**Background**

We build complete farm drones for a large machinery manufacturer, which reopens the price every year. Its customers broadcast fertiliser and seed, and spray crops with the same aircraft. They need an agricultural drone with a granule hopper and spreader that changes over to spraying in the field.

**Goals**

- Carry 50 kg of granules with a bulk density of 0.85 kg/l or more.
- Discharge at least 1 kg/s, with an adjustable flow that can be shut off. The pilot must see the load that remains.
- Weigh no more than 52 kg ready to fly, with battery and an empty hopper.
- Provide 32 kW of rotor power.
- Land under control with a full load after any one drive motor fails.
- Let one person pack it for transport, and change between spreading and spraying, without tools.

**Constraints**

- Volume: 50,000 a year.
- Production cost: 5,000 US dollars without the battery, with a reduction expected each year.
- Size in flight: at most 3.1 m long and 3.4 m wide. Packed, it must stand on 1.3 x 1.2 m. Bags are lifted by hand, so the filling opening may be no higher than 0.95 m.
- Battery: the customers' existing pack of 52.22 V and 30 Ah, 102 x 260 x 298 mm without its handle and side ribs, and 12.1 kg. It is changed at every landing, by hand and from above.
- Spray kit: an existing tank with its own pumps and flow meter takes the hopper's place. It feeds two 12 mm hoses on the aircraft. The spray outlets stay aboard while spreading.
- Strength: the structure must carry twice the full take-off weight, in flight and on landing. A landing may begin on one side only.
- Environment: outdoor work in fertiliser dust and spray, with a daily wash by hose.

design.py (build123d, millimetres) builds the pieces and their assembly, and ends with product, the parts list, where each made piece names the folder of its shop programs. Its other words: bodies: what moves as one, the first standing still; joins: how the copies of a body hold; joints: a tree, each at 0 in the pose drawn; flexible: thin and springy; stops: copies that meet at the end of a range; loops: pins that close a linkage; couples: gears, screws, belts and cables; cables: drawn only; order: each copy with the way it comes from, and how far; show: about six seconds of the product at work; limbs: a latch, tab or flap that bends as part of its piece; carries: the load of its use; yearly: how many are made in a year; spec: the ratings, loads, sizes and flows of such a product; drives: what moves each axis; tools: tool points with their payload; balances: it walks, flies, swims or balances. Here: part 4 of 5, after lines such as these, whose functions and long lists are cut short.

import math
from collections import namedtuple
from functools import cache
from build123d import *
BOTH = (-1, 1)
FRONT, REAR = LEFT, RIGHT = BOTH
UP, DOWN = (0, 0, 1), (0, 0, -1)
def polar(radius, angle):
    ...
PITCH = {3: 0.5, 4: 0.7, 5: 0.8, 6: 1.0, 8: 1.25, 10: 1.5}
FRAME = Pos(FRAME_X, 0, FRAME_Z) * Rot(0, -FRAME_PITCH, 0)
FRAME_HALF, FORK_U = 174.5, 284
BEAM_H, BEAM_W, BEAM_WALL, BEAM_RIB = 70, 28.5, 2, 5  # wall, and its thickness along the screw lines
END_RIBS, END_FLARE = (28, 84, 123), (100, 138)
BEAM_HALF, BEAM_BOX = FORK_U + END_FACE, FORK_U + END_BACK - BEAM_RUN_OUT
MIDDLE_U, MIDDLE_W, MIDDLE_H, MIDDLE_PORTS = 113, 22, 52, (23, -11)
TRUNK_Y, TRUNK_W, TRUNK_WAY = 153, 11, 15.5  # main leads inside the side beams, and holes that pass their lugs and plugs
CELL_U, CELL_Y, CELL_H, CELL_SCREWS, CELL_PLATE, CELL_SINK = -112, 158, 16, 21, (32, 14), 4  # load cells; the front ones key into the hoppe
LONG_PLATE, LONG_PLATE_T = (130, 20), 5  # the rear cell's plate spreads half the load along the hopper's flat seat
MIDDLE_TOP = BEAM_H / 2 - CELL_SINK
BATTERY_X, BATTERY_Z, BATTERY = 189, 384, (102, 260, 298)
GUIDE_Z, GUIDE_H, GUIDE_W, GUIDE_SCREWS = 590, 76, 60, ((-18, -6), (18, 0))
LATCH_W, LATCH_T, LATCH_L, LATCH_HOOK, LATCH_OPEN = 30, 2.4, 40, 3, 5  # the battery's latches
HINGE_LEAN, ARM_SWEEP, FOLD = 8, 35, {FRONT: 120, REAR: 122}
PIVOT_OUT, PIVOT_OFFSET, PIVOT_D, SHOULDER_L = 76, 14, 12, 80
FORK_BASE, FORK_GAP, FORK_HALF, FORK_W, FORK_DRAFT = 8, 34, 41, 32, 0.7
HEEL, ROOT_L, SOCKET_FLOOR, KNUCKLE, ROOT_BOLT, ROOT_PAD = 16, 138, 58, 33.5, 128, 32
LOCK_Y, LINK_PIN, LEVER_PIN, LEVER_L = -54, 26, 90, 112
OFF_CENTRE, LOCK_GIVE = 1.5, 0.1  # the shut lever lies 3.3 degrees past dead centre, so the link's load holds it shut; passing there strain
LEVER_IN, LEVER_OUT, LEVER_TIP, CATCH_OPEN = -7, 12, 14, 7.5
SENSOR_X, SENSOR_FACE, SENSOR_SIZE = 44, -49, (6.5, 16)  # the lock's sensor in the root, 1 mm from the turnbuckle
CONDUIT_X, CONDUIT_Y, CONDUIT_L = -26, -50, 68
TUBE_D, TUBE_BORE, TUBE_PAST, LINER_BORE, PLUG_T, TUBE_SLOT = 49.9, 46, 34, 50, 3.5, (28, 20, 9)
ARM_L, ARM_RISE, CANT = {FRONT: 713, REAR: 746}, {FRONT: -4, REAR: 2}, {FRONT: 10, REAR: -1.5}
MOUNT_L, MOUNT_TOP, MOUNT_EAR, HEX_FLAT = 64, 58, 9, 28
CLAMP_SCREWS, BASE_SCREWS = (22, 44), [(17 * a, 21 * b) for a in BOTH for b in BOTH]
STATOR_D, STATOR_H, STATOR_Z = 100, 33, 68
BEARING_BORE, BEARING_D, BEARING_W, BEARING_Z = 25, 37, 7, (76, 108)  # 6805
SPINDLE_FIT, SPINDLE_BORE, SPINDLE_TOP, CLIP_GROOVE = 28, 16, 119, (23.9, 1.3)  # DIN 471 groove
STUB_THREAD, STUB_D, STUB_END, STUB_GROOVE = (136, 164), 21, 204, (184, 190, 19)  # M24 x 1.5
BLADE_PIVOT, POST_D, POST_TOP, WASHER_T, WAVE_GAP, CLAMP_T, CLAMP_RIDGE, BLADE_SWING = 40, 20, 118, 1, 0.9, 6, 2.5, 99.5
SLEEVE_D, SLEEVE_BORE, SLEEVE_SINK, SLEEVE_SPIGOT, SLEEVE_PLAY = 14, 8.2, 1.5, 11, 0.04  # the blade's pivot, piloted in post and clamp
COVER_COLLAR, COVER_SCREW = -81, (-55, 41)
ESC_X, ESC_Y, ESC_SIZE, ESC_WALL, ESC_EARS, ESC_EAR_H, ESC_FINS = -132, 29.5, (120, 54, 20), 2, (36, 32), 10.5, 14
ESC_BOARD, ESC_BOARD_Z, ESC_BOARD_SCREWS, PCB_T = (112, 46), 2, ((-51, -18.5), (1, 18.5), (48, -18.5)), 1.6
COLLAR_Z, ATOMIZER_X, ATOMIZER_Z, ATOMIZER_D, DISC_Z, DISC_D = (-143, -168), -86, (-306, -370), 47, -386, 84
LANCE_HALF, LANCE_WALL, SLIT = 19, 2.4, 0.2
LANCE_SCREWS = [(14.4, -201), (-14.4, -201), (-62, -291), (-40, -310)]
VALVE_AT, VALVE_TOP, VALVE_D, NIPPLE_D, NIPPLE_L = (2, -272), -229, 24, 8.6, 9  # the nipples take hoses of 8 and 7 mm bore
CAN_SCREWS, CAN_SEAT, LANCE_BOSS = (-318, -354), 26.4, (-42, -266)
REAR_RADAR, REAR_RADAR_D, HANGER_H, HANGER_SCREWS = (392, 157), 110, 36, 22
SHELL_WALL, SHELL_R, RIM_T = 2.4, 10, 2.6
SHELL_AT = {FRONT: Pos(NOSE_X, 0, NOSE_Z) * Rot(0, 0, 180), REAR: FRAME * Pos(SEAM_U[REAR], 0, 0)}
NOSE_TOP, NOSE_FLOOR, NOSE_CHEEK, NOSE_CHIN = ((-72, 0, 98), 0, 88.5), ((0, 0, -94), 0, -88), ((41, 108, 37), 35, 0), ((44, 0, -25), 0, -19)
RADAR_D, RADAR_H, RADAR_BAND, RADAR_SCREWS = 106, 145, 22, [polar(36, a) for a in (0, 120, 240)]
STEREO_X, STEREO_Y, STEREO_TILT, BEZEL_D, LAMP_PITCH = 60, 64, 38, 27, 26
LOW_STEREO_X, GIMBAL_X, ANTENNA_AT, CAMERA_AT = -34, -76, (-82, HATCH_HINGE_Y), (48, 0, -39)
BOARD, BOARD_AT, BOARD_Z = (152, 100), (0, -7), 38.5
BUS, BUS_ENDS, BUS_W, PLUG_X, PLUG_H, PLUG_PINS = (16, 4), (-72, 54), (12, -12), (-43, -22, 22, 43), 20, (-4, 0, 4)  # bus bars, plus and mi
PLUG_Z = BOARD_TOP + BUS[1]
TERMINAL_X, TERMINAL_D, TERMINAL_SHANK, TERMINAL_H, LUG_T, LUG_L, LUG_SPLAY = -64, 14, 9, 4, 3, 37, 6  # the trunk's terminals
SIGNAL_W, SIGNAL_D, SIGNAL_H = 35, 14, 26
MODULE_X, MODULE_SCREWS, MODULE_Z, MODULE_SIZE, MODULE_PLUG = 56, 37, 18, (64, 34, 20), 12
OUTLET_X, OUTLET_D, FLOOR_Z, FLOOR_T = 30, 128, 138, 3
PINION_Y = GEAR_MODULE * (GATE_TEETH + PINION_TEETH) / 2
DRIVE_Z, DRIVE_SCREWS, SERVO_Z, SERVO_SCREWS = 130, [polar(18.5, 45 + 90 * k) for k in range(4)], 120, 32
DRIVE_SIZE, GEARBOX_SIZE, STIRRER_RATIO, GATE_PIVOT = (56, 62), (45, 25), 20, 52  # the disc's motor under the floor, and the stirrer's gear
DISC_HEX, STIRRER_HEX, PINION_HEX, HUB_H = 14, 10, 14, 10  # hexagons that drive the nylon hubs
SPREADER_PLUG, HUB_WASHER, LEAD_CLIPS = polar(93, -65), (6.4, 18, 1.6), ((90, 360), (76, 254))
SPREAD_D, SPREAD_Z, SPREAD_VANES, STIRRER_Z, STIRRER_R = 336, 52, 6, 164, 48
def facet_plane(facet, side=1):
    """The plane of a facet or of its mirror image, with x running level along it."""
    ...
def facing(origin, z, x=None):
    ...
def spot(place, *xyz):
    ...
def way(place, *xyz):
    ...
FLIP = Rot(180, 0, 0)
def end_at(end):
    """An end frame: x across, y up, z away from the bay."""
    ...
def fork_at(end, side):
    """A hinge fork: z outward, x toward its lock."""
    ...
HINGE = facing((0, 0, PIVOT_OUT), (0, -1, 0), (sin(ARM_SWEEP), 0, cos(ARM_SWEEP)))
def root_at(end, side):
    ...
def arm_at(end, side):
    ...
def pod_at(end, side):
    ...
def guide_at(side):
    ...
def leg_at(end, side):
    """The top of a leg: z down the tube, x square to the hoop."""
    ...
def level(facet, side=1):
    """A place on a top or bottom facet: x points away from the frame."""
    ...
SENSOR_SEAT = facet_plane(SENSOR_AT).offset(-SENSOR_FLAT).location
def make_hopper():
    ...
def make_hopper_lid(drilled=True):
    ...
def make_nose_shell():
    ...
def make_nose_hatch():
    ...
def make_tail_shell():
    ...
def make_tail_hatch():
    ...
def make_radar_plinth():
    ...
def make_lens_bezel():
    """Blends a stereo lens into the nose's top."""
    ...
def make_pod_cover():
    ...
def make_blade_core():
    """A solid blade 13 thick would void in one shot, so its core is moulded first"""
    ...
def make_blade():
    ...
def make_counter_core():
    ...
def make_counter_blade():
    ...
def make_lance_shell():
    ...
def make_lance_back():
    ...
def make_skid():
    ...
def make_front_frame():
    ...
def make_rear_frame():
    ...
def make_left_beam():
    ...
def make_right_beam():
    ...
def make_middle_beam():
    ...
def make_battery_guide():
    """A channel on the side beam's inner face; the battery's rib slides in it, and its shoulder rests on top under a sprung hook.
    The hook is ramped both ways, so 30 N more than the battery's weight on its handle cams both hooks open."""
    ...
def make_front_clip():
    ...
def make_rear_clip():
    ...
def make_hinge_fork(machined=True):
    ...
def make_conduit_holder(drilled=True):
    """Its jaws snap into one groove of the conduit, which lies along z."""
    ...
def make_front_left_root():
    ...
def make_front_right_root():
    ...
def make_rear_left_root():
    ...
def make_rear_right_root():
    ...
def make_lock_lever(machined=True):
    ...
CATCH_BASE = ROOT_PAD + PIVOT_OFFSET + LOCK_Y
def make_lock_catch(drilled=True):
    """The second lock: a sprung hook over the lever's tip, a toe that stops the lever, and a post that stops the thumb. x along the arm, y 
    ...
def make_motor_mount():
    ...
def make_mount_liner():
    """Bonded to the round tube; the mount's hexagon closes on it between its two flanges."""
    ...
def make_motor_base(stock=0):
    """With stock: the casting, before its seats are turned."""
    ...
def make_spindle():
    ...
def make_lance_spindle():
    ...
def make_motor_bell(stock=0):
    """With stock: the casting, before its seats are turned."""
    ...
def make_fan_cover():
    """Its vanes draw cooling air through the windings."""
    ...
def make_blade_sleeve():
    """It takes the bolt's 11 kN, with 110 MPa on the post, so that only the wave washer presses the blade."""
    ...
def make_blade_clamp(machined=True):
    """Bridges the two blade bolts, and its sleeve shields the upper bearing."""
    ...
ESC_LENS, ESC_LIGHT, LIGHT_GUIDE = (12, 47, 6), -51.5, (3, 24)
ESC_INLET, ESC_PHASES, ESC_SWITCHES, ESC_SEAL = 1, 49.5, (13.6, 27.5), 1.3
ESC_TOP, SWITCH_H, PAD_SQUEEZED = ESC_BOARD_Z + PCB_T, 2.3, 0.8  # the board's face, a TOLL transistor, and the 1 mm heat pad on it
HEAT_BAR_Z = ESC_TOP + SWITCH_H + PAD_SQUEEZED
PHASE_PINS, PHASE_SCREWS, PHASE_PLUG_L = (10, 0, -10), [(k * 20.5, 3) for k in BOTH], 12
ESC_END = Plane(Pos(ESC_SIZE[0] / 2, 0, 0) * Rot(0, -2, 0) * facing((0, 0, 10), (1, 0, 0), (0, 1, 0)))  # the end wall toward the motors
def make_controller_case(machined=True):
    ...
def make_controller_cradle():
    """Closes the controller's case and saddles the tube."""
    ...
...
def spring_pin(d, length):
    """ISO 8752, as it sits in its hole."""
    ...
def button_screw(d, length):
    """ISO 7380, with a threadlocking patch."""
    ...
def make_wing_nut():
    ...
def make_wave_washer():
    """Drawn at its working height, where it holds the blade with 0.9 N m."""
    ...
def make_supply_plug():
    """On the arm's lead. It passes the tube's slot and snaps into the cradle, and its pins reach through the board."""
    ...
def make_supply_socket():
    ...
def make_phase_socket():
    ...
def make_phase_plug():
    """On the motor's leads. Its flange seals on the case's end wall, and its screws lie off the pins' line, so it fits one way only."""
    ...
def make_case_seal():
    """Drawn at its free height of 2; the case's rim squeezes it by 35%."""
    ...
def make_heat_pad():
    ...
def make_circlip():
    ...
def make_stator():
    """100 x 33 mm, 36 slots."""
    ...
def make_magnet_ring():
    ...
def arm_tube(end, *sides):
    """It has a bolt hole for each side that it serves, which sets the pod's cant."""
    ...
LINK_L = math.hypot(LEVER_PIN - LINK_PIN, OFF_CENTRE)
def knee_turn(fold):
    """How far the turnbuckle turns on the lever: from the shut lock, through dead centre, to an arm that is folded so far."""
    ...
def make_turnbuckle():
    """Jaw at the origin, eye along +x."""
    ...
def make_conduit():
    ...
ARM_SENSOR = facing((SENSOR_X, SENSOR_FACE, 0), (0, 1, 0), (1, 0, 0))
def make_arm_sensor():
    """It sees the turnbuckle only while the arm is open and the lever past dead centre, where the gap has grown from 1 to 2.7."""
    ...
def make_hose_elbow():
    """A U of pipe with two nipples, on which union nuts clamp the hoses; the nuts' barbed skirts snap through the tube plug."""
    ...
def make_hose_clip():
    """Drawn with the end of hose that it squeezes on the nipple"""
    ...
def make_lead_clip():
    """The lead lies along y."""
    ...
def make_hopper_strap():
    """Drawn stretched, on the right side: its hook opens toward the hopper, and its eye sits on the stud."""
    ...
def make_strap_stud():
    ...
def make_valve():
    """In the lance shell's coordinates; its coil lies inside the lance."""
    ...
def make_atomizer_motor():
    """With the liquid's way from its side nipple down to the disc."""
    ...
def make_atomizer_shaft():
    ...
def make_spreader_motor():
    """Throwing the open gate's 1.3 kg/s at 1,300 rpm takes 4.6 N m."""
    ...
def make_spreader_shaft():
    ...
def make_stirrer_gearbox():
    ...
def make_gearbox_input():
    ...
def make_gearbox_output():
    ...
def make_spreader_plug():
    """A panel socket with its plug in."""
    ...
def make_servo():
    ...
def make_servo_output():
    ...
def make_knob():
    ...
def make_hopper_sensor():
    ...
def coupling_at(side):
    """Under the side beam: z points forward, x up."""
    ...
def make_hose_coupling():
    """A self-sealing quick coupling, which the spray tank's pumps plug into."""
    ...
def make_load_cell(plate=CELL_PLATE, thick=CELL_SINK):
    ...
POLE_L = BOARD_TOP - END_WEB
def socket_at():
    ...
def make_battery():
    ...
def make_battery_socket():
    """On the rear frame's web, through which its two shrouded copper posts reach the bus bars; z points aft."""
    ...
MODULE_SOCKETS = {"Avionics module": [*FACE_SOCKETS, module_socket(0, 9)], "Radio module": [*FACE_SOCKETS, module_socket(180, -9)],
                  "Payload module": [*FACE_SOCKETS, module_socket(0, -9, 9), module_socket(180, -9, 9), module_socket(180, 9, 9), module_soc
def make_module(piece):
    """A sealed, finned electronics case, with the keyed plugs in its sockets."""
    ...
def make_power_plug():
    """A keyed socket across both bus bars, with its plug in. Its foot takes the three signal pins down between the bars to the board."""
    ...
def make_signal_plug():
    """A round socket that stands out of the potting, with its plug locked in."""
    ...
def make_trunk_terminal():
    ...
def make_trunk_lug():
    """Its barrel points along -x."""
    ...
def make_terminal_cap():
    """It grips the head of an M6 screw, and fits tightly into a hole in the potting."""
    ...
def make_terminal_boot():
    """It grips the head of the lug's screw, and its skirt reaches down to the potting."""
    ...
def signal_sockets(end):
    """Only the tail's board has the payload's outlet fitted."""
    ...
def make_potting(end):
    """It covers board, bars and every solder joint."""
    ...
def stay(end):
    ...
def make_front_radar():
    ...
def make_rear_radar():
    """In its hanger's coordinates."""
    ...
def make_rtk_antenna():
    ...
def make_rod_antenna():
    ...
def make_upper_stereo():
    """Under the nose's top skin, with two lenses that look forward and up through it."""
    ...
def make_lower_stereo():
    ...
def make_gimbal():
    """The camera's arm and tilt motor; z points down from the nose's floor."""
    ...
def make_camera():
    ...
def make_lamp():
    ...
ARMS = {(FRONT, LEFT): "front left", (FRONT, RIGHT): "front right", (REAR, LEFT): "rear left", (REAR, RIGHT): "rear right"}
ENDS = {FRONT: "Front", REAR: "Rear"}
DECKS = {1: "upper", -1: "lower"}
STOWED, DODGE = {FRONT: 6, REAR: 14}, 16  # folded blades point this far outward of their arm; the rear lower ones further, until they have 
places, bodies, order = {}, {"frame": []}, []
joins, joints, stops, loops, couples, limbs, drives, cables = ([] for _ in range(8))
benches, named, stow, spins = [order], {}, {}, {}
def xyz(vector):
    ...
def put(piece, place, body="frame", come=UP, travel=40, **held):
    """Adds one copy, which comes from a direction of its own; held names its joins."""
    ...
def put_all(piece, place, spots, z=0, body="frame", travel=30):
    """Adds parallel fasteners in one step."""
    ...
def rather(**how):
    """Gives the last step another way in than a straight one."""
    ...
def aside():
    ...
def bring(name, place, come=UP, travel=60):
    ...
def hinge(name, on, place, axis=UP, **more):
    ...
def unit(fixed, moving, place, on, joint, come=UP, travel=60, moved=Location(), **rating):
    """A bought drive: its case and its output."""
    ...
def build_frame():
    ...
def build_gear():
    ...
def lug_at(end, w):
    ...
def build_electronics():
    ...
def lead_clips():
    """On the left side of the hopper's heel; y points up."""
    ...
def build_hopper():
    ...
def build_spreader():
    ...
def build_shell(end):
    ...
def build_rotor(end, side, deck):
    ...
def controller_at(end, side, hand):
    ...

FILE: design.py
# The tips of the valve's inlet and outlet and of the atomizer's inlet; z points into the hose
NIPPLES = [facing((VALVE_AT[0], 0, VALVE_TOP + NIPPLE_L), UP, (1, 0, 0)), facing((VALVE_AT[0], 0, VALVE_AT[1] - 26), DOWN, (1, 0, 0)), facing((ATOMIZER_X + 36, 0, ATOMIZER_Z[1] + 10), (1, 0, 0), UP)]


def build_lance(side, spindle_name):
    arm, pod = ARMS[REAR, side] + " arm", pod_at(REAR, side)
    shell, axis = pod * Rot(90, 0, 0), pod * Pos(ATOMIZER_X, 0, 0)
    spinner = hinge(ARMS[REAR, side] + " atomizer", arm, axis * Pos(0, 0, ATOMIZER_Z[1]))
    put("Lance collar", pod, arm, DOWN, 60)
    put("Lance back", shell, arm, DOWN, clamp=spindle_name)
    valve = put("Solenoid valve", shell, arm)
    motor, _ = unit("Atomizer motor", "Atomizer shaft", axis, arm, spinner, (0, -1, 0), rated=0.17, peak=0.4, speed=84000)
    for nipple, owner in zip(NIPPLES, (valve, valve, motor)):
        put("Hose clip", pod * nipple * FLIP, arm, DOWN, NIPPLE_L, clamp=owner)
    put("Lance shell", shell, arm, clamp=spindle_name)
    put_all("Tapping screw 2.9x32", shell, LANCE_SCREWS, LANCE_HALF, arm, 40)
    for k in BOTH:
        put_all("Screw M3x8", axis * Rot(90 * k, 0, 0), [(0, k * z) for z in CAN_SCREWS], CAN_SEAT, arm)
    aside()
    disc = put("Atomizer disc", axis * Pos(0, 0, DISC_Z), spinner)
    put("Atomizer ring", axis * Pos(0, 0, DISC_Z), spinner, weld=disc)
    bring(spinner, axis, DOWN)
    put("Wing nut", axis * Pos(0, 0, DISC_Z - 3) * FLIP, spinner)


def build_arm(end, side):
    title, pivot, pod = ARMS[end, side], fork_at(end, side) * HINGE, pod_at(end, side)
    arm, catch = title + " arm", title + " catch"
    stow[arm] = {catch: CATCH_OPEN}
    hinge(arm, "frame", pivot, range=[-LOCK_GIVE, FOLD[end]], after=stow[arm])
    fold = joints[-1]
    aside()
    root = put(f"{title.capitalize()} root", root_at(end, side), arm)
    for over in (Location(), FLIP):
        put("Hinge bush", pivot * over * Pos(0, 0, KNUCKLE), arm, press=root)
    put("Arm sensor", pivot * ARM_SENSOR, arm, glue=root)
    rather(path=[xyz(way(pivot, 0, 16, 0)), xyz(way(pivot, -80, 0, 0))])
    tube = put("Rear right tube" if (end, side) == (REAR, RIGHT) else f"{ENDS[end]} tube", pod * Pos(-ARM_L[end], 0, 0), arm, (1, 0, 0), 90, glue=root)
    for over in (Location(), FLIP):
        put("Mount liner", pod * over, arm, glue=tube)
        put("Motor mount", pod * over, arm)
    for over in (Location(), FLIP):
        put_all("Screw M5x20", pod * over, [(k * CLAMP_SCREWS[0], CLAMP_SCREWS[1]) for k in BOTH], MOUNT_EAR, arm)
    tip = pod * facing((TUBE_PAST, 0, 0), (1, 0, 0), (0, 1, 0))
    plug = put("Tube plug", tip, arm, glue=tube)
    if end == REAR:
        put("Hose elbow", tip, arm, snap=plug)
    for hand in BOTH:
        esc = controller_at(end, side, hand)
        aside()
        cradle = put("Controller cradle", esc, arm)
        put("Supply plug", esc * Pos(ESC_INLET, 0, 0), arm, DOWN, snap=cradle)
        put("Case seal", esc * Pos(0, 0, -ESC_SEAL), arm, glue=cradle)
        bring(f"{title} cradle {hand + 2}", esc)
        aside()
        case = put("Controller case", esc, arm)
        put("Heat pad", esc * Pos(sum(ESC_SWITCHES) / 2, 0, HEAT_BAR_Z), arm, DOWN, glue=case)
        aside()
        board = put("Controller board", esc * Pos(0, 0, ESC_BOARD_Z), arm)
        put("Supply socket", esc * Pos(ESC_INLET, 0, ESC_TOP), arm, solder=board)
        put("Phase socket", esc, arm, solder=board)
        bring(f"{title} board {hand + 2}", esc, DOWN)
        put_all("Screw M3x6", esc * FLIP, [(x, -y) for x, y in ESC_BOARD_SCREWS], -ESC_BOARD_Z, arm)
        put("Red lens" if end == FRONT else "Green lens", esc * Pos(ESC_LIGHT, 0, ESC_SIZE[2]), arm, glue=case)
        put("Phase plug", esc * ESC_END.location, arm, travel=14)
        put_all("Screw M3x8", esc * ESC_END.location, PHASE_SCREWS, 3, arm)
        bring(f"{title} controller {hand + 2}", esc)
    for hand in BOTH:
        put_all("Screw M4x80", controller_at(end, side, hand), [(k * ESC_EARS[0], ESC_EARS[1]) for k in BOTH], ESC_EAR_H, arm, 85)
    shafts = [build_rotor(end, side, deck) for deck in DECKS]
    for over in (Location(), FLIP):
        put("Pod cover", pod * over, arm, (0, 1, 0), 80)
    wells = [(COVER_SCREW[0], k * COVER_SCREW[1]) for k in BOTH]
    put_all("Screw M4x10", pod * Rot(90, 0, 0), wells, 3, arm, 60)
    put_all("Nut M4", pod * Rot(-90, 0, 0), wells, 3, arm, 60)
    if end == REAR:
        build_lance(side, shafts[1])

    lever_at, knee, eye = pivot * Pos(0, LOCK_Y, 0), pivot * Pos(LEVER_PIN, LOCK_Y, 0), pivot * Pos(LINK_PIN, LOCK_Y - OFF_CENTRE, 0)
    lever = hinge(title + " lever", "frame", lever_at, DOWN)
    link = hinge(title + " turnbuckle", lever, knee, range=[knee_turn(FOLD[end]), 0], after=stow[arm])  # the arm can't open its own lock, so the fold starts here
    lock = joints[-1]
    loops.append({"between": [link, arm], "at": xyz(eye.position), "axis": xyz(way(eye))})
    buckle = put("Turnbuckle", eye * Rot(0, 0, math.degrees(math.asin(OFF_CENTRE / LINK_L))), link, (0, -1, 0))
    put("Link pin", eye * Pos(0, 0, -7), link, press=buckle)
    bring(arm, pivot, (1, 0, 0), 90)
    upright = Location() if end == side else FLIP
    put("Hinge pin", pivot * upright * Pos(0, 0, FORK_HALF - SHOULDER_L), travel=100)
    put("Lock nut M10", pivot * upright * FLIP * Pos(0, 0, FORK_HALF), travel=16)
    handle = put("Lock lever", lever_at * Rot(90, 0, 0), lever, (0.5, 0, 1))
    put("Lever pin", knee * Pos(0, 0, -LEVER_TIP), lever, press=handle)
    put("Lever pivot", lever_at * upright * Pos(0, 0, FORK_HALF - SHOULDER_L), travel=92)  # both ears and both legs of the lever bear on its ground shoulder
    put("Lock nut M5", lever_at * upright * FLIP * Pos(0, 0, FORK_HALF), travel=10)
    hook_at = root_at(end, side) * Pos(0, LOCK_Y + PIVOT_OFFSET, 0) * FLIP
    hook = put("Lock catch", hook_at, arm, (1, 0, 0))
    limbs.append({"name": catch, "of": hook, "box": [[LEVER_L - 4, CATCH_BASE + 5, -10], [LEVER_L + 4, LEVER_OUT + 9, 10]],
                  "at": xyz(spot(hook_at, LEVER_L + 1.1, CATCH_BASE + 5, 0)), "axis": xyz(way(hook_at, *DOWN)), "range": [0, CATCH_OPEN]})
    put("Screw M5x75", hook_at * Pos(ROOT_BOLT, CATCH_BASE + 3, 0) * Rot(-90, 0, 0), arm, travel=80)
    put("Lock nut M5", root_at(end, side) * Pos(ROOT_BOLT, ROOT_PAD, 0) * Rot(-90, 0, 0), arm)
    fold["holds_by"] = lock["holds_by"] = [hook, handle]
    if end == REAR:  # all blades of a side are folded first, then its front arm, then its rear arm
        front = ARMS[FRONT, side] + " arm"
        stow[front].update({joint: angle for joint, angle in stow[arm].items() if joint != catch})
        fold["after"] = lock["after"] = {**stow[front], ARMS[FRONT, side] + " turnbuckle": knee_turn(FOLD[FRONT]), catch: CATCH_OPEN}
    stops.append({"joint": link, "at": 0, "between": [hook, handle]})
    stops.extend([{"joint": arm, "at": 0, "between": [root, named["fork", end, side]]}, {"joint": arm, "at": FOLD[end], "between": [tube, named["clip", end, side]]}])


def build_battery():
    place = Pos(BATTERY_X, 0, BATTERY_Z)
    battery, root = put("Battery", place, "battery", travel=320), GUIDE_H / 2 + 0.5
    latches = {"left battery latch": LEFT, "right battery latch": RIGHT}
    for name, side in latches.items():
        limbs.append({"name": name, "of": named["guide", side], "box": [[-LATCH_W, root, -1], [LATCH_W, root + LATCH_L + 15, LATCH_T + LATCH_HOOK + 1]],
                      "at": xyz(spot(guide_at(side), 0, root, LATCH_T / 2)), "axis": xyz(way(guide_at(side), -1, 0, 0)), "range": [0, LATCH_OPEN]})
    joints.append({"name": "battery", "type": "slide", "on": "frame", "moves": "battery", "at": xyz(place.position), "axis": UP, "range": [0, 320], "comes_out": True,
                   "after": dict.fromkeys(latches, LATCH_OPEN), "holds_by": "hand"})  # lifted by its handle, it sinks back to its seat if let go
    stops.append({"joint": "battery", "at": 0, "between": [battery, named["guide", LEFT]]})


# ======== Harness and hoses

X, Y, BACK_X, BACK_Y = (1, 0, 0), (0, 1, 0), (-1, 0, 0), (0, -1, 0)
HOSE, POLES = "#d9dbd6 rubber", {1: "#b8261c rubber", -1: "black rubber"}  # each hose is drawn up to its nipple's tip
CORE_D, DATA_D, LANCE_LEAD_D, TRUNK_D = 5, 3, 4.5, 10  # an 8 mm2 core, a signal lead, five cores to a lance, and 35 mm2
CORE_LANE, DATA_LANE, LANCE_LANE, BUNDLE_DROP = 2.7, 5.8, 6.7, 11.5  # an arm's cores lie in a square with the thin leads round it, under the tube's cross bolt
LOOP_AT = {FRONT: (7, 108), REAR: (-4, 89)}  # the arm leads' slack inside the shells


def run(body, place, *points):
    """Points of a cable's way, each with its direction, in a piece's coordinates."""
    return [[body, xyz(spot(place, *at)), xyz(way(place, *toward).normalized())] for at, toward in points]


def reverse(points):
    return [[body, at, [-v for v in toward]] for body, at, toward in points[::-1]]


def cable(d, *runs, finish="black rubber"):
    cables.append({"d": d, "finish": finish, "through": sum(runs, [])})


def from_socket(end, name):
    return run("frame", end_at(end) * signal_sockets(end)[name], ((0, 0, SIGNAL_H), UP))


def from_module(piece, k):
    return run("frame", named[piece] * MODULE_SOCKETS[piece][k], ((0, 0, MODULE_PLUG), UP))


def through_hinge(end, side, lane, height):
    """Between the shell's standoffs, through the conduit and behind the lock lever into the root; lane and height are a lead's place in the bundle."""
    out, (w, z) = end * side, LOOP_AT[end]
    return (run("frame", end_at(end), ((out * END_RIBS[2], w + height, z + lane), (out, -0.3 * (end == REAR), -0.1)))
            + run("frame", fork_at(end, side) * HINGE, *(((CONDUIT_X + lane, y, out * height), Y) for y in (CONDUIT_Y - CONDUIT_L, CONDUIT_Y)))
            + run(ARMS[end, side] + " arm", arm_at(end, side), ((-6, -out * (8 + lane), height - 5), (1, 0.2 * out, -0.1))))


def into_arm(end, side, lane, height):
    past_bolt = [((ROOT_BOLT + x - ARM_L[end], -end * side * lane, height - BUNDLE_DROP), X) for x in (-20, 20)]
    return through_hinge(end, side, lane, height) + run(ARMS[end, side] + " arm", pod_at(end, side), *past_bolt)


def wire_arm(end, side):
    arm, pod, frame, out, (w, z) = ARMS[end, side] + " arm", pod_at(end, side), end_at(end), end * side, LOOP_AT[end]
    for outer, plug in zip((1, -1), PLUG_X[2:]):
        hand = -out * outer
        esc = controller_at(end, side, hand)
        for pole, d, lane, x, reach in ((1, CORE_D, CORE_LANE, 2, 18), (-1, CORE_D, CORE_LANE, 2, 18), (0, DATA_D, DATA_LANE, -6, 11)):
            start = (out * plug, pole * BUS_W[0], PLUG_Z + PLUG_H), UP
            slack = (out * (plug + 30), w / 2 + 5 * pole, z + 6 + outer * lane), (out, 0, 0)  # folding draws 30 mm out of this loop
            cable(d, run("frame", frame, start, slack), into_arm(end, side, outer * lane, pole * CORE_LANE),
                  run(arm, esc * Pos(ESC_INLET + x, -4 * hand * pole, -8), ((-reach, 0, -reach), X), ((0, 0, 0), UP)), finish=POLES[pole or -1])
        for y, angle in zip(PHASE_PINS, (146, 155, 164)):
            cable(CORE_D, run(arm, esc * ESC_END.location, ((y, 0, PHASE_PLUG_L), UP)),
                  run(arm, pod, ((-39.5 + 0.4 * y, (35 + 0.3 * y) * hand, (24 - 0.6 * y) * hand), (0, -0.35 * hand, hand)), ((*polar(44.5, angle * hand), (STATOR_Z - 3) * hand), (0, 0, hand))))
    cable(DATA_D, from_socket(end, "lock 2" if out > 0 else "lock 1"), run("frame", frame, ((out * 88, 24, z + 2), (out, -0.3, 0))), through_hinge(end, side, 0, DATA_LANE)[:-1],
          run(arm, fork_at(end, side) * HINGE, ((-6, -22, out), (1, 0.2, 0)), ((SENSOR_X - 11, -22, 0), X), ((SENSOR_X, SENSOR_FACE + SENSOR_SIZE[1], 0), BACK_Y)))


def wire_lance(side):
    arm, pod, pivot = ARMS[REAR, side] + " arm", pod_at(REAR, side), fork_at(REAR, side) * HINGE
    inlet, outlet, feed = (run(arm, pod * nipple, ((0, 0, 0), UP)) for nipple in NIPPLES)
    cable(12, run("frame", coupling_at(side), ((0, 0, 0), DOWN)), run("frame", pivot, ((-88, 26, -side * 64), (0.8, 0.35, side * 0.5)), ((-39, 24, -side * 4), (0.3, -0.75, side * 0.6)), ((-28, -2, side * 8), (0.55, -0.8, side * 0.2))),
          run(arm, arm_at(REAR, side), ((-6, -4 * side, 12), (1, -0.25 * side, 0)), ((ROOT_BOLT, 0, ELBOW_Z), X)), run(arm, pod, ((TUBE_PAST, 0, ELBOW_Z), X)), finish=HOSE)
    cable(10, run(arm, pod, ((TUBE_PAST, 0, -ELBOW_Z), (-1, 0, 0.1)), ((2.25, 0, -41), DOWN), ((2.25, 0, -STUB_END), DOWN)), reverse(inlet), finish=HOSE)
    cable(12, outlet, reverse(feed), finish=HOSE)
    cable(LANCE_LEAD_D, from_module("Payload module", 0 if side == LEFT else 3), run("frame", end_at(REAR), ((side * 52, 48, 84), (side, -0.25, 0)), ((side * 90, 8, 80), (side * 0.6, -1, 0))), into_arm(REAR, side, 0, -LANCE_LANE),
          run(arm, pod, ((-70, 0, -16), X), ((-22, 0, -15), X), ((-5, 0, -34), DOWN), ((-5, 0, -STUB_END + 3), DOWN), ((-30, 0, -230), (-1, 0, -1)), ((ATOMIZER_X + 2, 0, ATOMIZER_Z[0] + 8), (-0.3, 0, -1))))
    cable(DATA_D, run(arm, pod, ((ATOMIZER_X + 3, 4, ATOMIZER_Z[0] + 8), (0.3, 0, 1)), ((-52, 4, VALVE_AT[1]), X)))


def along_beam(side, up, aside=0):
    """From the tail's shell through a side beam to the nose's. The lower leads rise there, clear of the ports to the middle beam's screws."""
    w, raised = up * TRUNK_W + aside, max(up * TRUNK_W, 0) + 0.5 + aside
    aft = [((BEAM_HALF - 10, TRUNK_Y, w - up), BACK_X), ((BEAM_BOX + 4, TRUNK_Y, w), BACK_X), ((BEAM_BOX - 80, TRUNK_Y + 8, raised), BACK_X)]
    return run("frame", FRAME, *(((k * u, side * y, w), toward) for k in (1, -1) for (u, y, w), toward in aft[::k]))


def lay_cables():
    nose, tail = end_at(FRONT), end_at(REAR)
    for end, side in ARMS:
        wire_arm(end, side)
    for side in BOTH:
        wire_lance(side)
    for up, w in zip(POLES, BUS_W):
        first, last = (run("frame", lug_at(end, w), ((-LUG_L, 0, 5.5), BACK_X), ((-LUG_L - 21, 0, 5.5), BACK_X)) for end in (REAR, FRONT))
        cable(TRUNK_D, first, along_beam(LEFT, up), reverse(last), finish=POLES[up])
    cable(6, from_socket(REAR, "link"), run("frame", tail, ((30, 27, 88), X), ((122, 9, 62), (1, -0.1, -0.2))), along_beam(RIGHT, 1),
          run("frame", nose, ((-122, 9, 62), (1, 0.1, 0.2)), ((-30, 27, 88), X)), reverse(from_socket(FRONT, "link")))

    def arch(d, end, name, piece, k, height):
        """From a socket of the power board over to one in a module's face."""
        start, finish = signal_sockets(end)[name].position, (end_at(end).inverse() * named[piece] * MODULE_SOCKETS[piece][k]).position
        cable(d, from_socket(end, name), run("frame", end_at(end), (((start.X + finish.X) / 2, (start.Y + finish.Y) / 2, height), (finish.X - start.X, finish.Y - start.Y, 0))), reverse(from_module(piece, k)))

    arch(5, FRONT, "flight", "Avionics module", 3, 84)
    arch(5, REAR, "payload", "Payload module", 1, 83)
    arch(4, REAR, "switched", "Payload module", 2, 82)
    cable(5, from_module("Avionics module", 4), reverse(from_module("Radio module", 4)))
    cable(4, run("frame", socket_at(), ((28, 0, -13), X)), run("frame", tail, ((66, 36, -14), Y), ((66, 58, 14), UP), ((72, 50, 68), (0, -0.2, 1)), ((56, 41, 83), (-1, -0.45, 0))), reverse(from_socket(REAR, "flight")))

    top, floor = SHELL_AT[FRONT] * level(NOSE_TOP), SHELL_AT[FRONT] * level(NOSE_FLOOR)
    cable(5, from_socket(FRONT, "radar"), run("frame", nose, ((12, 56, 86), (-0.3, 1, 0))), run("frame", top, ((0, 0, -4), UP), ((0, 0, RADAR_BAND), UP)))
    for k, (place, at) in enumerate(((top, (STEREO_X, 20, -SHELL_WALL - 14)), (floor, (LOW_STEREO_X, 0, 0)), (floor, (GIMBAL_X, 0, 0)))):
        drop = run("frame", nose, ((36 + 6 * k, 42, 106 - 5 * k), (-1, -0.7, 0.2)), ((4 * k, -10, 114 - 12 * k), (0, -1, -0.2))) if k else []
        cable(4, from_module("Avionics module", k), drop, run("frame", place, (at, UP)))
    for side, rod, rtk in ((LEFT, 3, 1), (RIGHT, 2, 0)):
        cheek = SHELL_AT[FRONT] * facet_plane(NOSE_CHEEK, side).location
        cable(DATA_D, run("frame", nose * signal_sockets(FRONT)["switched"], ((1.6 * side, 0, SIGNAL_H), UP)), run("frame", nose, ((2 * side - 12, 10, 124), (0.2, -1, 0.3))), run("frame", SHELL_AT[FRONT], ((-6, 12 * side, -60), (1, side, -0.2))),
              run("nose hatch", SHELL_AT[FRONT], ((-26, 70 * side, -60), (0, 0.5 * side, 1)), ((6, 40 * side, 62), X)),  # a slack loop, which the hatch draws out as it opens
              run("nose hatch", cheek, ((-side * LAMP_PITCH / 2, 0, -14), UP)))
        cable(DATA_D, from_module("Radio module", rod), run("frame", nose, ((-26 - 8 * side, 44, 98), (1, -0.8, 0)), ((-6 - 4 * side, -14, 82), BACK_Y)), run("frame", named["antenna", FRONT, -side], ((0, 0, -12), UP)))
        cable(DATA_D, run("frame", named["antenna", REAR, side], ((0, 0, -12), DOWN)), run("frame", tail, *([((-108, 50, 54), X), ((-40, 60, 56), X), ((70, 60, 56), X)] if side == LEFT else []), ((108 + 2 * side, 16, 50), BACK_Y), ((130, -8 + 1.6 * side, 48), X)),
              along_beam(RIGHT, -1, 1.6 * side), run("frame", nose, ((-130, -8 + 1.6 * side, 48), X), ((-104 - 2 * side, 20, 60), (0.3, 1, 0.5)), ((-84 - 8 * side, 44, 70), (1, 0.6, 0))), reverse(from_module("Radio module", rtk)))

    bar = bar_at(REAR).position
    cable(5, from_socket(REAR, "radar"), run("frame", tail, ((8, 6, 90), (-0.1, -1, 0)), ((24, -52, 70), (0.6, -1, -0.7)), ((60, -72, BOARD_Z), (0.7, 0, -1))),
          run("frame", leg_at(REAR, RIGHT), ((-19, 0, 130), UP), ((-19, 0, 250), UP)), run("frame", Pos(bar), ((0, 130, 16), BACK_Y)), run("frame", hanger_at(), ((52, 22, 10), UP), ((50, 0, HANGER_H + 8.5), UP)))
    axis, (x, y), motor = Pos(OUTLET_X, 0, 0), SPREADER_PLUG, DRIVE_SIZE[0] / 2
    cable(7, from_module("Payload module", 4), run("frame", tail, ((-76, 38, -16), (-0.4, -0.6, -0.6)), ((-105, -48, -27), (-0.7, -0.5, -0.3))), run("frame", Location(), ((215, -142, 536), (-1, 0, -0.2)), ((112, -130, 470), (-0.2, 0, -1))),
          *(run("frame", clip, ((0, 10, 5.5), BACK_Y), ((0, -10, 5.5), BACK_Y)) for clip in lead_clips()), run("frame", axis, ((x + 3, -112, 198), (0, 1, -0.8)), ((x, y, FLOOR_Z + 26), (0, 0.2, -1))))
    cable(7, run("frame", axis, ((x, y, FLOOR_Z - 12), DOWN), ((x * 0.72, y * 0.72, 100), (-x, -y, 0)), ((*polar(motor, -65), 100), (-x, -y, 0))))
    cable(DATA_D, run("frame", axis, ((0, motor, 104), Y), ((0, PINION_Y - 12, 104), Y)))
    hole = SPREADER_HOLES[-1]
    cable(DATA_D, run("frame", SENSOR_SEAT, ((14, -36, 14), BACK_Y)), run("frame", axis, ((-62, -92, 160), (1, -0.7, -0.7)), (hole.at, hole.along), ((*polar(motor, -110), 104), (*polar(1, 70), 0))))
    for k, u, y in ((7, CELL_U + 15, -CELL_Y - 8), (6, CELL_U + 15, CELL_Y + 8), (5, MIDDLE_U + 8, 15)):
        side, middle = math.copysign(1, y), u > 0
        w, lane = BEAM_H / 2 + 2, 160 - 4 * middle
        start = [((u, y, MIDDLE_TOP + 8), Y), ((u, 130, w), Y)] if middle else [((u, y, BEAM_H / 2 + 7), X), ((u + 40, y, w), X)]
        cable(DATA_D, run("frame", FRAME, *start, ((160, side * lane, w), X), ((250, side * (lane - 4), w), X), ((FORK_U + 8 - 4 * middle, side * 110, w + 2), (0.2, -side, 0))), reverse(from_module("Payload module", k)))


def build():
    build_frame()
    build_gear()
    build_electronics()
    build_hopper()
    build_spreader()
    for end in BOTH:
        build_shell(end)
    for end, side in ARMS:
        build_arm(end, side)
    build_battery()
    lay_cables()


def copies(piece, part):
    return [place * part for place in places[piece]]


def made(folder, material, finish, **more):
    return {"folder": folder, "material": material, "finish": finish, **more}


def bought(name, material, finish, grams, *threads):
    return {"bought": name, "material": material, "finish": finish, "grams": grams, "threads": list(threads)}


def thread(d, start, end, male=False, pitch=None):
    return {"male": male, "d": d, "pitch": pitch or PITCH[d], "from": xyz(start), "to": xyz(end)}


CAST, PROFILE, NYLON, FLAMEPROOF, ACETAL = "aluminium A380", "aluminium 6063-T6", "PA6-GF30", "PA6-GF30 V0", "acetal (POM)"
BLACK, BLACK_PAINT, GREY, PALE = "#222325 plastic", "#242527 paint", "#9a9da1 plastic", "#dfe2e4 plastic"
MOTOR = "frameless brushless outrunner motor 10033, 48 KV, 52 V 4500 W"
ATOMIZER = "sealed brushless atomizer motor 52 V 250 W with driver"
SPREADER = "brushless planetary gear motor 52 V 750 W, 1,300 rpm, with driver and through shaft"
GEARBOX = "sealed planetary gearbox 20:1 with overload clutch, 4 N m"
SERVO = "waterproof servo 12 V, 3.5 N m, 270 degrees, with position feedback"
GIMBAL = "camera on a tilt gimbal motor with encoder, 12 V 4 W"
STUD = thread(12, (0, 0, 0), (0, 0, -12), True, 1)

build()
stowed = {joint: value for arm in stow.values() for joint, value in arm.items()}
parked = {rotor: 1080 * hand + stowed[rotor] - 360 * (hand < 0) for rotor, hand in spins.items()}
tucked = {ARMS[REAR, side] + " lower rotor": parked[ARMS[REAR, side] + " lower rotor"] - side * DODGE for side in BOTH}
at_work = lambda turns: {**{rotor: 360 * turns * hand for rotor, hand in spins.items()}, "spreader disc": 360 * turns, "rear left atomizer": 360 * turns, "rear right atomizer": -360 * turns}

if __name__ == "__main__":
    assembly = Compound(children=[
        *copies("Front frame", make_front_frame()),  # Front frame
        *copies("Rear frame", make_rear_frame()),  # Rear frame
        *copies("Left beam", make_left_beam()),  # Left beam
        *copies("Right beam", make_right_beam()),  # Right beam
        *copies("Middle beam", make_middle_beam()),  # Middle beam
        *copies("Battery guide", make_battery_guide()),  # Battery guide
        *copies("Front clip", make_front_clip()),  # Front clip
        *copies("Rear clip", make_rear_clip()),  # Rear clip
        *copies("Hinge fork", make_hinge_fork()),  # Hinge fork
        *copies("Conduit holder", make_conduit_holder()),  # Conduit holder
        *copies("Front left root", make_front_left_root()),  # Front left root
        *copies("Front right root", make_front_right_root()),  # Front right root
        *copies("Rear left root", make_rear_left_root()),  # Rear left root
        *copies("Rear right root", make_rear_right_root()),  # Rear right root
        *copies("Lock lever", make_lock_lever()),  # Lock lever
        *copies("Lock catch", make_lock_catch()),  # Lock catch
        *copies("Motor mount", make_motor_mount()),  # Motor mount
        *copies("Mount liner", make_mount_liner()),  # Mount liner
        *copies("Tube plug", make_tube_plug()),  # Tube plug
        *copies("Motor base", make_motor_base()),  # Motor base
        *copies("Spindle", make_spindle()),  # Spindle
        *copies("Lance spindle", make_lance_spindle()),  # Lance spindle
        *copies("Motor bell", make_motor_bell()),  # Motor bell
        *copies("Fan cover", make_fan_cover()),  # Fan cover
        *copies("Blade", make_blade()),  # Blade
        *copies("Counter blade", make_counter_blade()),  # Counter blade
        *copies("Blade core", make_blade_core()),  # Blade core
        *copies("Counter core", make_counter_core()),  # Counter core
        *copies("Blade clamp", make_blade_clamp()),  # Blade clamp
        *copies("Blade sleeve", make_blade_sleeve()),  # Blade sleeve
        *copies("Pod cover", make_pod_cover()),  # Pod cover
        *copies("Controller case", make_controller_case()),  # Controller case
        *copies("Controller cradle", make_controller_cradle()),  # Controller cradle
        *copies("Controller board", make_controller_board()),  # Controller board
        *copies("Red lens", make_arm_lens()),  # Red lens
        *copies("Green lens", make_arm_lens()),  # Green lens
        *copies("Lance collar", make_lance_collar()),  # Lance collar
        *copies("Lance shell", make_lance_shell()),  # Lance shell
        *copies("Lance back", make_lance_back()),  # Lance back
        *copies("Atomizer disc", make_atomizer_disc()),  # Atomizer disc
        *copies("Atomizer ring", make_atomizer_ring()),  # Atomizer ring
        *copies("Skid", make_skid()),  # Skid
        *copies("Front left socket", make_front_left_socket()),  # Front left socket
        *copies("Front right socket", make_front_right_socket()),  # Front right socket
        *copies("Rear left socket", make_rear_left_socket()),  # Rear left socket
        *copies("Rear right socket", make_rear_right_socket()),  # Rear right socket
        *copies("Front crossbar", make_front_crossbar()),  # Front crossbar
        *copies("Rear crossbar", make_rear_crossbar()),  # Rear crossbar
        *copies("Tee clamp", make_tee_clamp()),  # Tee clamp
        *copies("Tee back", make_tee_back()),  # Tee back
        *copies("Foot", make_foot()),  # Foot
        *copies("Foot back", make_foot_back()),  # Foot back
        *copies("Radar hanger", make_radar_hanger()),  # Radar hanger
        *copies("Nose shell", make_nose_shell()),  # Nose shell
        *copies("Nose hatch", make_nose_hatch()),  # Nose hatch
        *copies("Tail shell", make_tail_shell()),  # Tail shell
        *copies("Tail hatch", make_tail_hatch()),  # Tail hatch
        *copies("Radar plinth", make_radar_plinth()),  # Radar plinth
        *copies("Lens bezel", make_lens_bezel()),  # Lens bezel
        *copies("Power board", make_power_board()),  # Power board
        *copies("Bus bar", make_bus_bar()),  # Bus bar
        *copies("Nose tray", make_nose_tray()),  # Nose tray
        *copies("Tail tray", make_tail_tray()),  # Tail tray
        *copies("Hopper", make_hopper()),  # Hopper
        *copies("Hopper lid", make_hopper_lid()),  # Hopper lid
        *copies("Spreader body", make_spreader_body()),  # Spreader body
        *copies("Gate", make_gate()),  # Gate
        *copies("Gate pinion", make_gate_pinion()),  # Gate pinion
        *copies("Stirrer", make_stirrer()),  # Stirrer
        *copies("Spreader disc", make_spreader_disc()),  # Spreader disc
        *copies("Stator", make_stator()),  # Stator
        *copies("Magnet ring", make_magnet_ring()),  # Magnet ring
        *copies("Bearing inner ring", sleeve(BEARING_BORE, 28.8, 0, BEARING_W)),  # Bearing inner ring
        *copies("Bearing outer ring", sleeve(28.9, BEARING_D, 0, BEARING_W)),  # Bearing outer ring
        *copies("Circlip", make_circlip()),  # Circlip
        *copies("Friction washer", sleeve(SLEEVE_D + 0.1, 30, 0, WASHER_T)),  # Friction washer
        *copies("Wave washer", make_wave_washer()),  # Wave washer
        *copies("Blade bolt", button_screw(8, 35)),  # Blade bolt
        *copies("Front tube", arm_tube(FRONT, *BOTH)),  # Front tube
        *copies("Rear tube", arm_tube(REAR, LEFT)),  # Rear tube
        *copies("Rear right tube", arm_tube(REAR, RIGHT)),  # Rear right tube
        *copies("Hinge pin", shoulder_screw(PIVOT_D, SHOULDER_L, 10, 16, 18, 9)),  # Hinge pin
        *copies("Lever pivot", shoulder_screw(6, SHOULDER_L, 5, 9.5, 10, 4.5)),  # Lever pivot
        *copies("Hinge bush", turned([(6.02, -11), (7, -11), (7, 0), (10, 0), (10, 1), (6.02, 1)])),  # Hinge bush
        *copies("Turnbuckle", make_turnbuckle()),  # Turnbuckle
        *copies("Link pin", spring_pin(6, 14)),  # Link pin
        *copies("Lever pin", spring_pin(6, 28)),  # Lever pin
        *copies("Hatch pin", spring_pin(3, 30)),  # Hatch pin
        *copies("Supply plug", make_supply_plug()),  # Supply plug
        *copies("Supply socket", make_supply_socket()),  # Supply socket
        *copies("Phase plug", make_phase_plug()),  # Phase plug
        *copies("Phase socket", make_phase_socket()),  # Phase socket
        *copies("Case seal", make_case_seal()),  # Case seal
        *copies("Heat pad", make_heat_pad()),  # Heat pad
        *copies("Trunk sleeve", sleeve(10.2, TRUNK_WAY + 0.2, -3, 7)),  # Trunk sleeve

        *copies("Spindle sleeve", sleeve(14.6, SPINDLE_BORE + 0.2, -4, 16)),  # Spindle sleeve
        *copies("Arm sensor", make_arm_sensor()),  # Arm sensor
        *copies("Conduit", make_conduit()),  # Conduit
        *copies("Hose coupling", make_hose_coupling()),  # Hose coupling
        *copies("Hose elbow", make_hose_elbow()),  # Hose elbow
        *copies("Hose clip", make_hose_clip()),  # Hose clip
        *copies("Lead clip", make_lead_clip()),  # Lead clip
        *copies("Strap stud", make_strap_stud()),  # Strap stud
        *copies("Hopper strap", make_hopper_strap()),  # Hopper strap
        *copies("Solenoid valve", make_valve()),  # Solenoid valve
        *copies("Atomizer motor", make_atomizer_motor()),  # Atomizer motor
        *copies("Atomizer shaft", make_atomizer_shaft()),  # Atomizer shaft
        *copies("Spreader motor", make_spreader_motor()),  # Spreader motor
        *copies("Spreader shaft", make_spreader_shaft()),  # Spreader shaft
        *copies("Stirrer gearbox", make_stirrer_gearbox()),  # Stirrer gearbox
        *copies("Gearbox input", make_gearbox_input()),  # Gearbox input
        *copies("Gearbox output", make_gearbox_output()),  # Gearbox output
        *copies("Spreader plug", make_spreader_plug()),  # Spreader plug
        *copies("Hub washer", sleeve(*HUB_WASHER[:2], 0, HUB_WASHER[2])),  # Hub washer
        *copies("Gate servo", make_servo()),  # Gate servo
        *copies("Servo output", make_servo_output()),  # Servo output
        *copies("Knob", make_knob()),  # Knob
        *copies("Hopper sensor", make_hopper_sensor()),  # Hopper sensor
        *copies("Load cell", make_load_cell()),  # Load cell
        *copies("Rear load cell", make_load_cell(LONG_PLATE, LONG_PLATE_T)),  # Rear load cell
        *copies("Battery", make_battery()),  # Battery
        *copies("Battery socket", make_battery_socket()),  # Battery socket
        *copies("Power plug", make_power_plug()),  # Power plug
        *copies("Signal plug", make_signal_plug()),  # Signal plug
        *copies("Payload plug", make_signal_plug()),  # Payload plug
        *copies("Trunk terminal", make_trunk_terminal()),  # Trunk terminal
        *copies("Trunk lug", make_trunk_lug()),  # Trunk lug
        *copies("Terminal boot", make_terminal_boot()),  # Terminal boot
        *copies("Terminal cap", make_terminal_cap()),  # Terminal cap
        *copies("Nose potting", make_potting(FRONT)),  # Nose potting
        *copies("Tail potting", make_potting(REAR)),  # Tail potting
        *copies("Avionics module", make_module("Avionics module")),  # Avionics module
        *copies("Radio module", make_module("Radio module")),  # Radio module
        *copies("Payload module", make_module("Payload module")),  # Payload module
        *copies("Front radar", make_front_radar()),  # Front radar
        *copies("Rear radar", make_rear_radar()),  # Rear radar
        *copies("RTK antenna", make_rtk_antenna()),  # RTK antenna
        *copies("Rod antenna", make_rod_antenna()),  # Rod antenna
        *copies("Upper stereo pair", make_upper_stereo()),  # Upper stereo pair
        *copies("Lower stereo pair", make_lower_stereo()),  # Lower stereo pair
        *copies("Camera gimbal", make_gimbal()),  # Camera gimbal
        *copies("Camera", make_camera()),  # Camera
        *copies("Lamp", make_lamp()),  # Lamp
        *copies("Nose spacer", stay(FRONT)),  # Nose spacer
        *copies("Tail spacer", stay(REAR)),  # Tail spacer
        *copies("Insert M4", sleeve(4, 5, -6, 0)),  # Insert M4
        *copies("Insert M5", sleeve(5, 6, -5, 0)),  # Insert M5
        *copies("Screw M3x6", cap_screw(3, 6)),  # Screw M3x6
        *copies("Screw M3x8", cap_screw(3, 8)),  # Screw M3x8
        *copies("Screw M4x8", cap_screw(4, 8)),  # Screw M4x8
        *copies("Screw M4x10", cap_screw(4, 10)),  # Screw M4x10
        *copies("Screw M4x30", cap_screw(4, 30)),  # Screw M4x30
        *copies("Screw M4x35", cap_screw(4, 35)),  # Screw M4x35
        *copies("Screw M4x80", cap_screw(4, 80)),  # Screw M4x80
        *copies("Screw M5x10", cap_screw(5, 10)),  # Screw M5x10
        *copies("Screw M5x12", cap_screw(5, 12)),  # Screw M5x12
        *copies("Screw M5x20", cap_screw(5, 20)),  # Screw M5x20
        *copies("Screw M5x35", cap_screw(5, 35)),  # Screw M5x35
        *copies("Screw M5x45", cap_screw(5, 45)),  # Screw M5x45
        *copies("Screw M5x75", cap_screw(5, 75)),  # Screw M5x75
        *copies("Screw M6x10", cap_screw(6, 10)),  # Screw M6x10
        *copies("Screw M6x16", cap_screw(6, 16)),  # Screw M6x16
        *copies("Screw M6x22", cap_screw(6, 22)),  # Screw M6x22
        *copies("Tapping screw 2.9x13", tapping_screw(2.9, 13)),  # Tapping screw 2.9x13
        *copies("Tapping screw 2.9x32", tapping_screw(2.9, 32)),  # Tapping screw 2.9x32
        *copies("Tapping screw 3.5x16", tapping_screw(3.5, 16)),  # Tapping screw 3.5x16
        *copies("Nut M3", hex_nut("ISO4032 M3")),  # Nut M3
        *copies("Nut M4", hex_nut("ISO4032 M4")),  # Nut M4
        *copies("Wing nut", make_wing_nut()),  # Wing nut
        *copies("Lock nut M5", hex_nut("ISO7040 M5")),  # Lock nut M5
        *copies("Lock nut M6", hex_nut("ISO7040 M6")),  # Lock nut M6
        *copies("Lock nut M10", hex_nut("ISO7040 M10")),  # Lock nut M10
        *copies("Panel nut M12", hex_nut("ISO4035 M12x1")),  # Panel nut M12
    ])

product = {
    "name": "Coaxial agricultural drone with spreader",
    "yearly": 50000,
    "pieces": {
        "Front frame": made("front_frame", CAST, BLACK_PAINT),
        "Rear frame": made("rear_frame", CAST, BLACK_PAINT),
        "Left beam": made("left_beam", PROFILE, BLACK_PAINT),
        "Right beam": made("right_beam", PROFILE, BLACK_PAINT),
        "Middle beam": made("middle_beam", PROFILE, BLACK_PAINT),
        "Battery guide": made("battery_guide", NYLON, BLACK),
        "Front clip": made("front_clip", "TPU", BLACK),
        "Rear clip": made("rear_clip", "TPU", BLACK),
        "Hinge fork": made("hinge_fork", CAST, BLACK_PAINT),
        "Conduit holder": made("conduit_holder", "PA6", BLACK),
        "Front left root": made("front_left_root", CAST, BLACK_PAINT),
        "Front right root": made("front_right_root", CAST, BLACK_PAINT),
        "Rear left root": made("rear_left_root", CAST, BLACK_PAINT),
        "Rear right root": made("rear_right_root", CAST, BLACK_PAINT),
        "Lock lever": made("lock_lever", CAST, BLACK_PAINT),
        "Lock catch": made("lock_catch", ACETAL, BLACK),
        "Motor mount": made("motor_mount", PROFILE, "aluminium"),
        "Mount liner": made("mount_liner", NYLON, BLACK),
        "Tube plug": made("tube_plug", NYLON, BLACK),
        "Motor base": made("motor_base", CAST, BLACK_PAINT),
        "Spindle": made("spindle", "aluminium 7075-T6", "aluminium"),
        "Lance spindle": made("lance_spindle", "aluminium 7075-T6", "aluminium", threads=[thread(24, (0, 0, STUB_THREAD[0]), (0, 0, STUB_THREAD[1] - 1.5), True, 1.5)]),
        "Motor bell": made("motor_bell", CAST, BLACK_PAINT),
        "Fan cover": made("fan_cover", NYLON, BLACK),
        "Blade": made("blade", NYLON, PALE),
        "Counter blade": made("counter_blade", NYLON, PALE),
        "Blade core": made("blade_core", NYLON, PALE),
        "Counter core": made("counter_core", NYLON, PALE),
        "Blade clamp": made("blade_clamp", "aluminium 6061-T6", BLACK_PAINT),
        "Blade sleeve": made("blade_sleeve", "aluminium 7075-T6", "aluminium"),
        "Pod cover": made("pod_cover", "PP", "#38393b plastic"),
        "Controller case": made("controller_case", CAST, BLACK_PAINT),
        "Controller cradle": made("controller_cradle", NYLON, BLACK),
        "Controller board": made("controller_board", "FR4", "green plastic"),
        "Red lens": made("arm_lens", "PC", "#ff4a30 plastic"),
        "Green lens": made("arm_lens", "PC", "#20e0a0 plastic"),
        "Lance collar": made("lance_collar", NYLON, BLACK, threads=[thread(24, (0, 0, COLLAR_Z[0]), (0, 0, COLLAR_Z[1]), False, 1.5)]),
        "Lance shell": made("lance_shell", NYLON, BLACK),
        "Lance back": made("lance_back", NYLON, BLACK),
        "Atomizer disc": made("atomizer_disc", ACETAL, BLACK),
        "Atomizer ring": made("atomizer_ring", ACETAL, BLACK),
        "Skid": made("skid", "aluminium 6061-T6", "#3a3b3d paint"),
        "Front left socket": made("front_left_socket", CAST, BLACK_PAINT),
        "Front right socket": made("front_right_socket", CAST, BLACK_PAINT),
        "Rear left socket": made("rear_left_socket", CAST, BLACK_PAINT),
        "Rear right socket": made("rear_right_socket", CAST, BLACK_PAINT),
        "Front crossbar": made("front_crossbar", PROFILE, BLACK_PAINT),
        "Rear crossbar": made("rear_crossbar", PROFILE, BLACK_PAINT),
        "Tee clamp": made("tee_clamp", NYLON, BLACK),
        "Tee back": made("tee_back", NYLON, BLACK),
        "Foot": made("foot", NYLON, BLACK),
        "Foot back": made("foot_back", NYLON, BLACK),
        "Radar hanger": made("radar_hanger", NYLON, BLACK),
        "Nose shell": made("nose_shell", "ASA", GREY),
        "Nose hatch": made("nose_hatch", "ASA", GREY),
        "Tail shell": made("tail_shell", "ASA", GREY),
        "Tail hatch": made("tail_hatch", "ASA", GREY),
        "Radar plinth": made("radar_plinth", "ASA", "#45474b plastic"),
        "Lens bezel": made("lens_bezel", "ASA", GREY),
        "Power board": made("power_board", "FR4", "black plastic"),
        "Bus bar": made("bus_bar", "copper", "tin-plated copper"),
        "Nose tray": made("nose_tray", FLAMEPROOF, BLACK),
        "Tail tray": made("tail_tray", FLAMEPROOF, BLACK),
        "Hopper": made("hopper", "HDPE", "#d4d3cf plastic"),
        "Hopper lid": made("hopper_lid", "PP", "#4a4540 plastic"),
        "Spreader body": made("spreader_body", NYLON, BLACK),
        "Gate": made("gate", ACETAL, BLACK),
        "Gate pinion": made("gate_pinion", "PA6", "white plastic"),
        "Stirrer": made("stirrer", NYLON, BLACK),
        "Spreader disc": made("spreader_disc", NYLON, BLACK),
        "Stator": bought(MOTOR, "electrical steel", "copper", 860),
        "Magnet ring": bought(MOTOR, "steel", "#3c3d40 paint", 330),
        "Bearing inner ring": {"bought": "BEARING 6805"},
        "Bearing outer ring": {"bought": "BEARING 6805"},
        "Circlip": {**bought("shaft circlip DIN 471 25 x 1.2, groove 23.9 x 1.3", "spring steel", "blackened spring steel", 1.8), "flexible": True},
        "Friction washer": bought("nylon friction washer 14 x 30 x 1", "PA6", "#d8cfa8 plastic", 0.6),
        "Wave washer": {**bought("wave spring washer 14.5 x 28 x 0.4, free height 1.6, 210 N at 0.9", "stainless spring steel", "stainless steel", 1.4), "flexible": True},
        "Blade bolt": {"bought": "ISO7380 M8x35"},
        "Front tube": bought("carbon fibre tube 50 x 46 x 689, ground and drilled", "carbon fibre", BLACK, 320),
        "Rear tube": bought("carbon fibre tube 50 x 46 x 722, ground and drilled", "carbon fibre", BLACK, 335),
        "Rear right tube": bought("carbon fibre tube 50 x 46 x 722, ground and drilled for the right side", "carbon fibre", BLACK, 335),
        "Hinge pin": bought("shoulder screw 12 x 80, M10, ISO 7379, 12.9", "alloy steel 12.9", "zinc steel", 92, thread(10, (0, 0, 0), (0, 0, -16), True)),
        "Lever pivot": bought("shoulder screw 6 x 80, M5, ISO 7379, 12.9", "alloy steel 12.9", "blackened steel", 21, thread(5, (0, 0, 0), (0, 0, -9.5), True)),
        "Hinge bush": bought("flanged composite bush 12 x 14 x 12, flange 20", "mild steel strip with sintered bronze and PTFE lining", "tin-plated steel", 4.9),
        "Turnbuckle": bought("turnbuckle M6, jaw and eye, with lock nut", "stainless steel 304", "stainless steel", 48),
        "Link pin": bought("slotted spring pin ISO 8752 6 x 14, heavy duty, 26.04 kN", "stainless spring steel", "stainless steel", 2),
        "Lever pin": bought("slotted spring pin ISO 8752 6 x 28, heavy duty, 26.04 kN", "stainless spring steel", "stainless steel", 4),
        "Hatch pin": {**bought("slotted spring pin ISO 8752 3 x 30, heavy duty, 6.32 kN", "stainless spring steel", "stainless steel", 1), "flexible": True},
        "Supply plug": bought("sealed snap-in plug, two poles 60 V 100 A and three signal pins", "PA6", "#c8501e plastic", 9),
        "Supply socket": bought("bottom-entry board socket, two poles 60 V 100 A and three signal pins", "PA6", BLACK, 5),
        "Phase plug": bought("sealed three-pole flange plug 60 V 100 A", "PA6", BLACK, 14),
        "Phase socket": bought("three-pole board socket 60 V 100 A", "PA6", BLACK, 9),
        "Case seal": bought("self-adhesive sealing tape of closed-cell EPDM foam, 3 wide and 2 thick", "EPDM foam", "black rubber", 0.3),
        "Heat pad": bought("self-adhesive thermal gap pad 25 x 36 x 1, 6 W/mK", "silicone rubber", "#8fa3b8 rubber", 2.5),
        "Trunk sleeve": bought("slit rubber cable sleeve 10.2 x 15.7 x 10", "rubber", "black rubber", 1.2),
        "Spindle sleeve": bought("rubber cable sleeve 14.6 x 16.2 x 20", "rubber", "black rubber", 0.9),
        "Arm sensor": bought("inductive proximity sensor 6.5 x 16, 12 V, 2 mm on all metals", "stainless steel 304", "stainless steel", 3),
        "Conduit": bought("slit corrugated cable sleeve 24 x 68", "PA6", BLACK, 6),
        "Hose coupling": bought("self-sealing hose quick coupling 12 mm, with M4 stud", "PP", BLACK, 16, thread(4, (12, 0, 24), (18, 0, 24), True)),
        "Hose elbow": bought("hose U-bend with 8 mm nipples and union nuts", "PP", "#b4b6b2 plastic", 10),
        "Hose clip": bought("spring hose clip for a 12 mm hose", "stainless spring steel", "stainless steel", 1.5),
        "Lead clip": bought("weld-on tank clip for a 7 mm lead", "HDPE", "white plastic", 1.1),
        "Strap stud": bought("weld-on tank stud 8 mm for a strap", "HDPE", "white plastic", 0.6),
        "Hopper strap": {**bought("rubber strap 16 wide with stiffened hook and eye, 25 N when stretched by 40", "rubber", "black rubber", 24), "flexible": True},
        "Solenoid valve": bought("solenoid valve 12 V 6 W, normally closed, 7 mm", "PP", BLACK, 110),
        "Atomizer motor": bought(ATOMIZER, "aluminium", BLACK_PAINT, 230, *(thread(3, (0, k * ATOMIZER_D / 2, z), (0, k * (ATOMIZER_D / 2 - 7), z)) for k in BOTH for z in CAN_SCREWS)),
        "Atomizer shaft": bought(ATOMIZER, "stainless steel 316", "stainless steel", 29, thread(4, (0, 0, DISC_Z - 3), (0, 0, DISC_Z - 11), True)),
        "Spreader motor": bought(SPREADER, "aluminium", BLACK_PAINT, 600, *(thread(4, (x, y, DRIVE_Z), (x, y, DRIVE_Z - 9)) for x, y in DRIVE_SCREWS)),
        "Spreader shaft": bought(SPREADER, "stainless steel 304", "stainless steel", 75, thread(6, (0, 0, SPREAD_Z), (0, 0, SPREAD_Z - 11), True)),
        "Stirrer gearbox": bought(GEARBOX, "aluminium", BLACK_PAINT, 110),
        "Gearbox input": bought(GEARBOX, "steel", "steel", 10),
        "Gearbox output": bought(GEARBOX, "stainless steel 304", "stainless steel", 35, thread(6, (0, 0, STIRRER_Z + HUB_H), (0, 0, STIRRER_Z + HUB_H + 11), True)),
        "Spreader plug": bought("sealed keyed plug and panel socket 60 V 20 A with signal pins, M12 x 1 stud", "PA6", BLACK, 14, STUD),
        "Hub washer": bought("large washer 6.4 x 18 x 1.6, ISO 7093", "stainless steel 304", "stainless steel", 2.8),
        "Gate servo": bought(SERVO, "aluminium", BLACK, 70),
        "Servo output": bought(SERVO, "steel", "steel", 10),
        "Knob": bought("knurled thumb screw M5 x 12, with collar, head 20 x 11.5", "stainless steel 304", "stainless steel", 15, thread(5, (0, 0, 0), (0, 0, -12), True)),
        "Hopper sensor": bought("capacitive empty-hopper sensor 12 V, M12 x 1 stud", "PBT", BLACK, 70, STUD),
        "Load cell": bought("load cell 50 kg with bearing plate", "aluminium", "aluminium", 25),
        "Rear load cell": bought("load cell 100 kg with bearing plate 130 x 20", "aluminium", "aluminium", 55),
        "Battery": bought("lithium flight battery 52.22 V 30 Ah, with management board, protection, thermistor, fuse and main switch", "PC-ABS", "#26272a plastic", 12100),
        "Battery socket": bought("battery blade socket 60 V 350 A, 750 A peak, with data contacts and sealed copper posts", "PBT", BLACK, 240, *(thread(6, (0, w, POLE_L), (0, w, POLE_L - 15)) for w in BUS_W)),
        "Power plug": bought("sealed keyed plug and socket, two poles 60 V 110 A and three signal pins", "PA6", "#c8501e plastic", 24),
        "Signal plug": bought("keyed eight-pole plug and board socket 5 A, IP67", "PA6", BLACK, 6),
        "Payload plug": bought("keyed two-pole plug and board socket 60 V 25 A, IP67", "PA6", "#c8501e plastic", 7),
        "Trunk terminal": bought("tinned solder terminal M6, 350 A", "brass", "tin-plated brass", 5, thread(6, (0, 0, TERMINAL_H), (0, 0, 0.3 - BUS[1]))),
        "Trunk lug": bought("tinned crimp lug 35 mm2 for M6, with adhesive shrink sleeve", "copper", "tin-plated copper", 16),
        "Terminal boot": bought("terminal boot for an M6 lug", "silicone rubber", "black rubber", 2),
        "Terminal cap": bought("sealing cap for an M6 screw head", "silicone rubber", "black rubber", 1.3),
        "Nose potting": bought("polyurethane potting resin, nose", "polyurethane", "#55585c rubber", 90),
        "Tail potting": bought("polyurethane potting resin, tail", "polyurethane", "#55585c rubber", 90),
        "Avionics module": bought("flight and vision controller with damped inertial units and barometer, 12 V 15 W", "aluminium", "#4b4d52 paint", 140),
        "Radio module": bought("radio and two-antenna RTK receiver module 12 V 10 W", "aluminium", "#4b4d52 paint", 140),
        "Payload module": bought("spray and spreader control module 52 V 20 A", "aluminium", "#4b4d52 paint", 140),
        "Front radar": bought("phased-array radar 12 V 18 W, front", "ASA", GREY, 520, *(thread(4, (x, y, RADAR_BAND), (x, y, RADAR_BAND + 8)) for x, y in RADAR_SCREWS)),
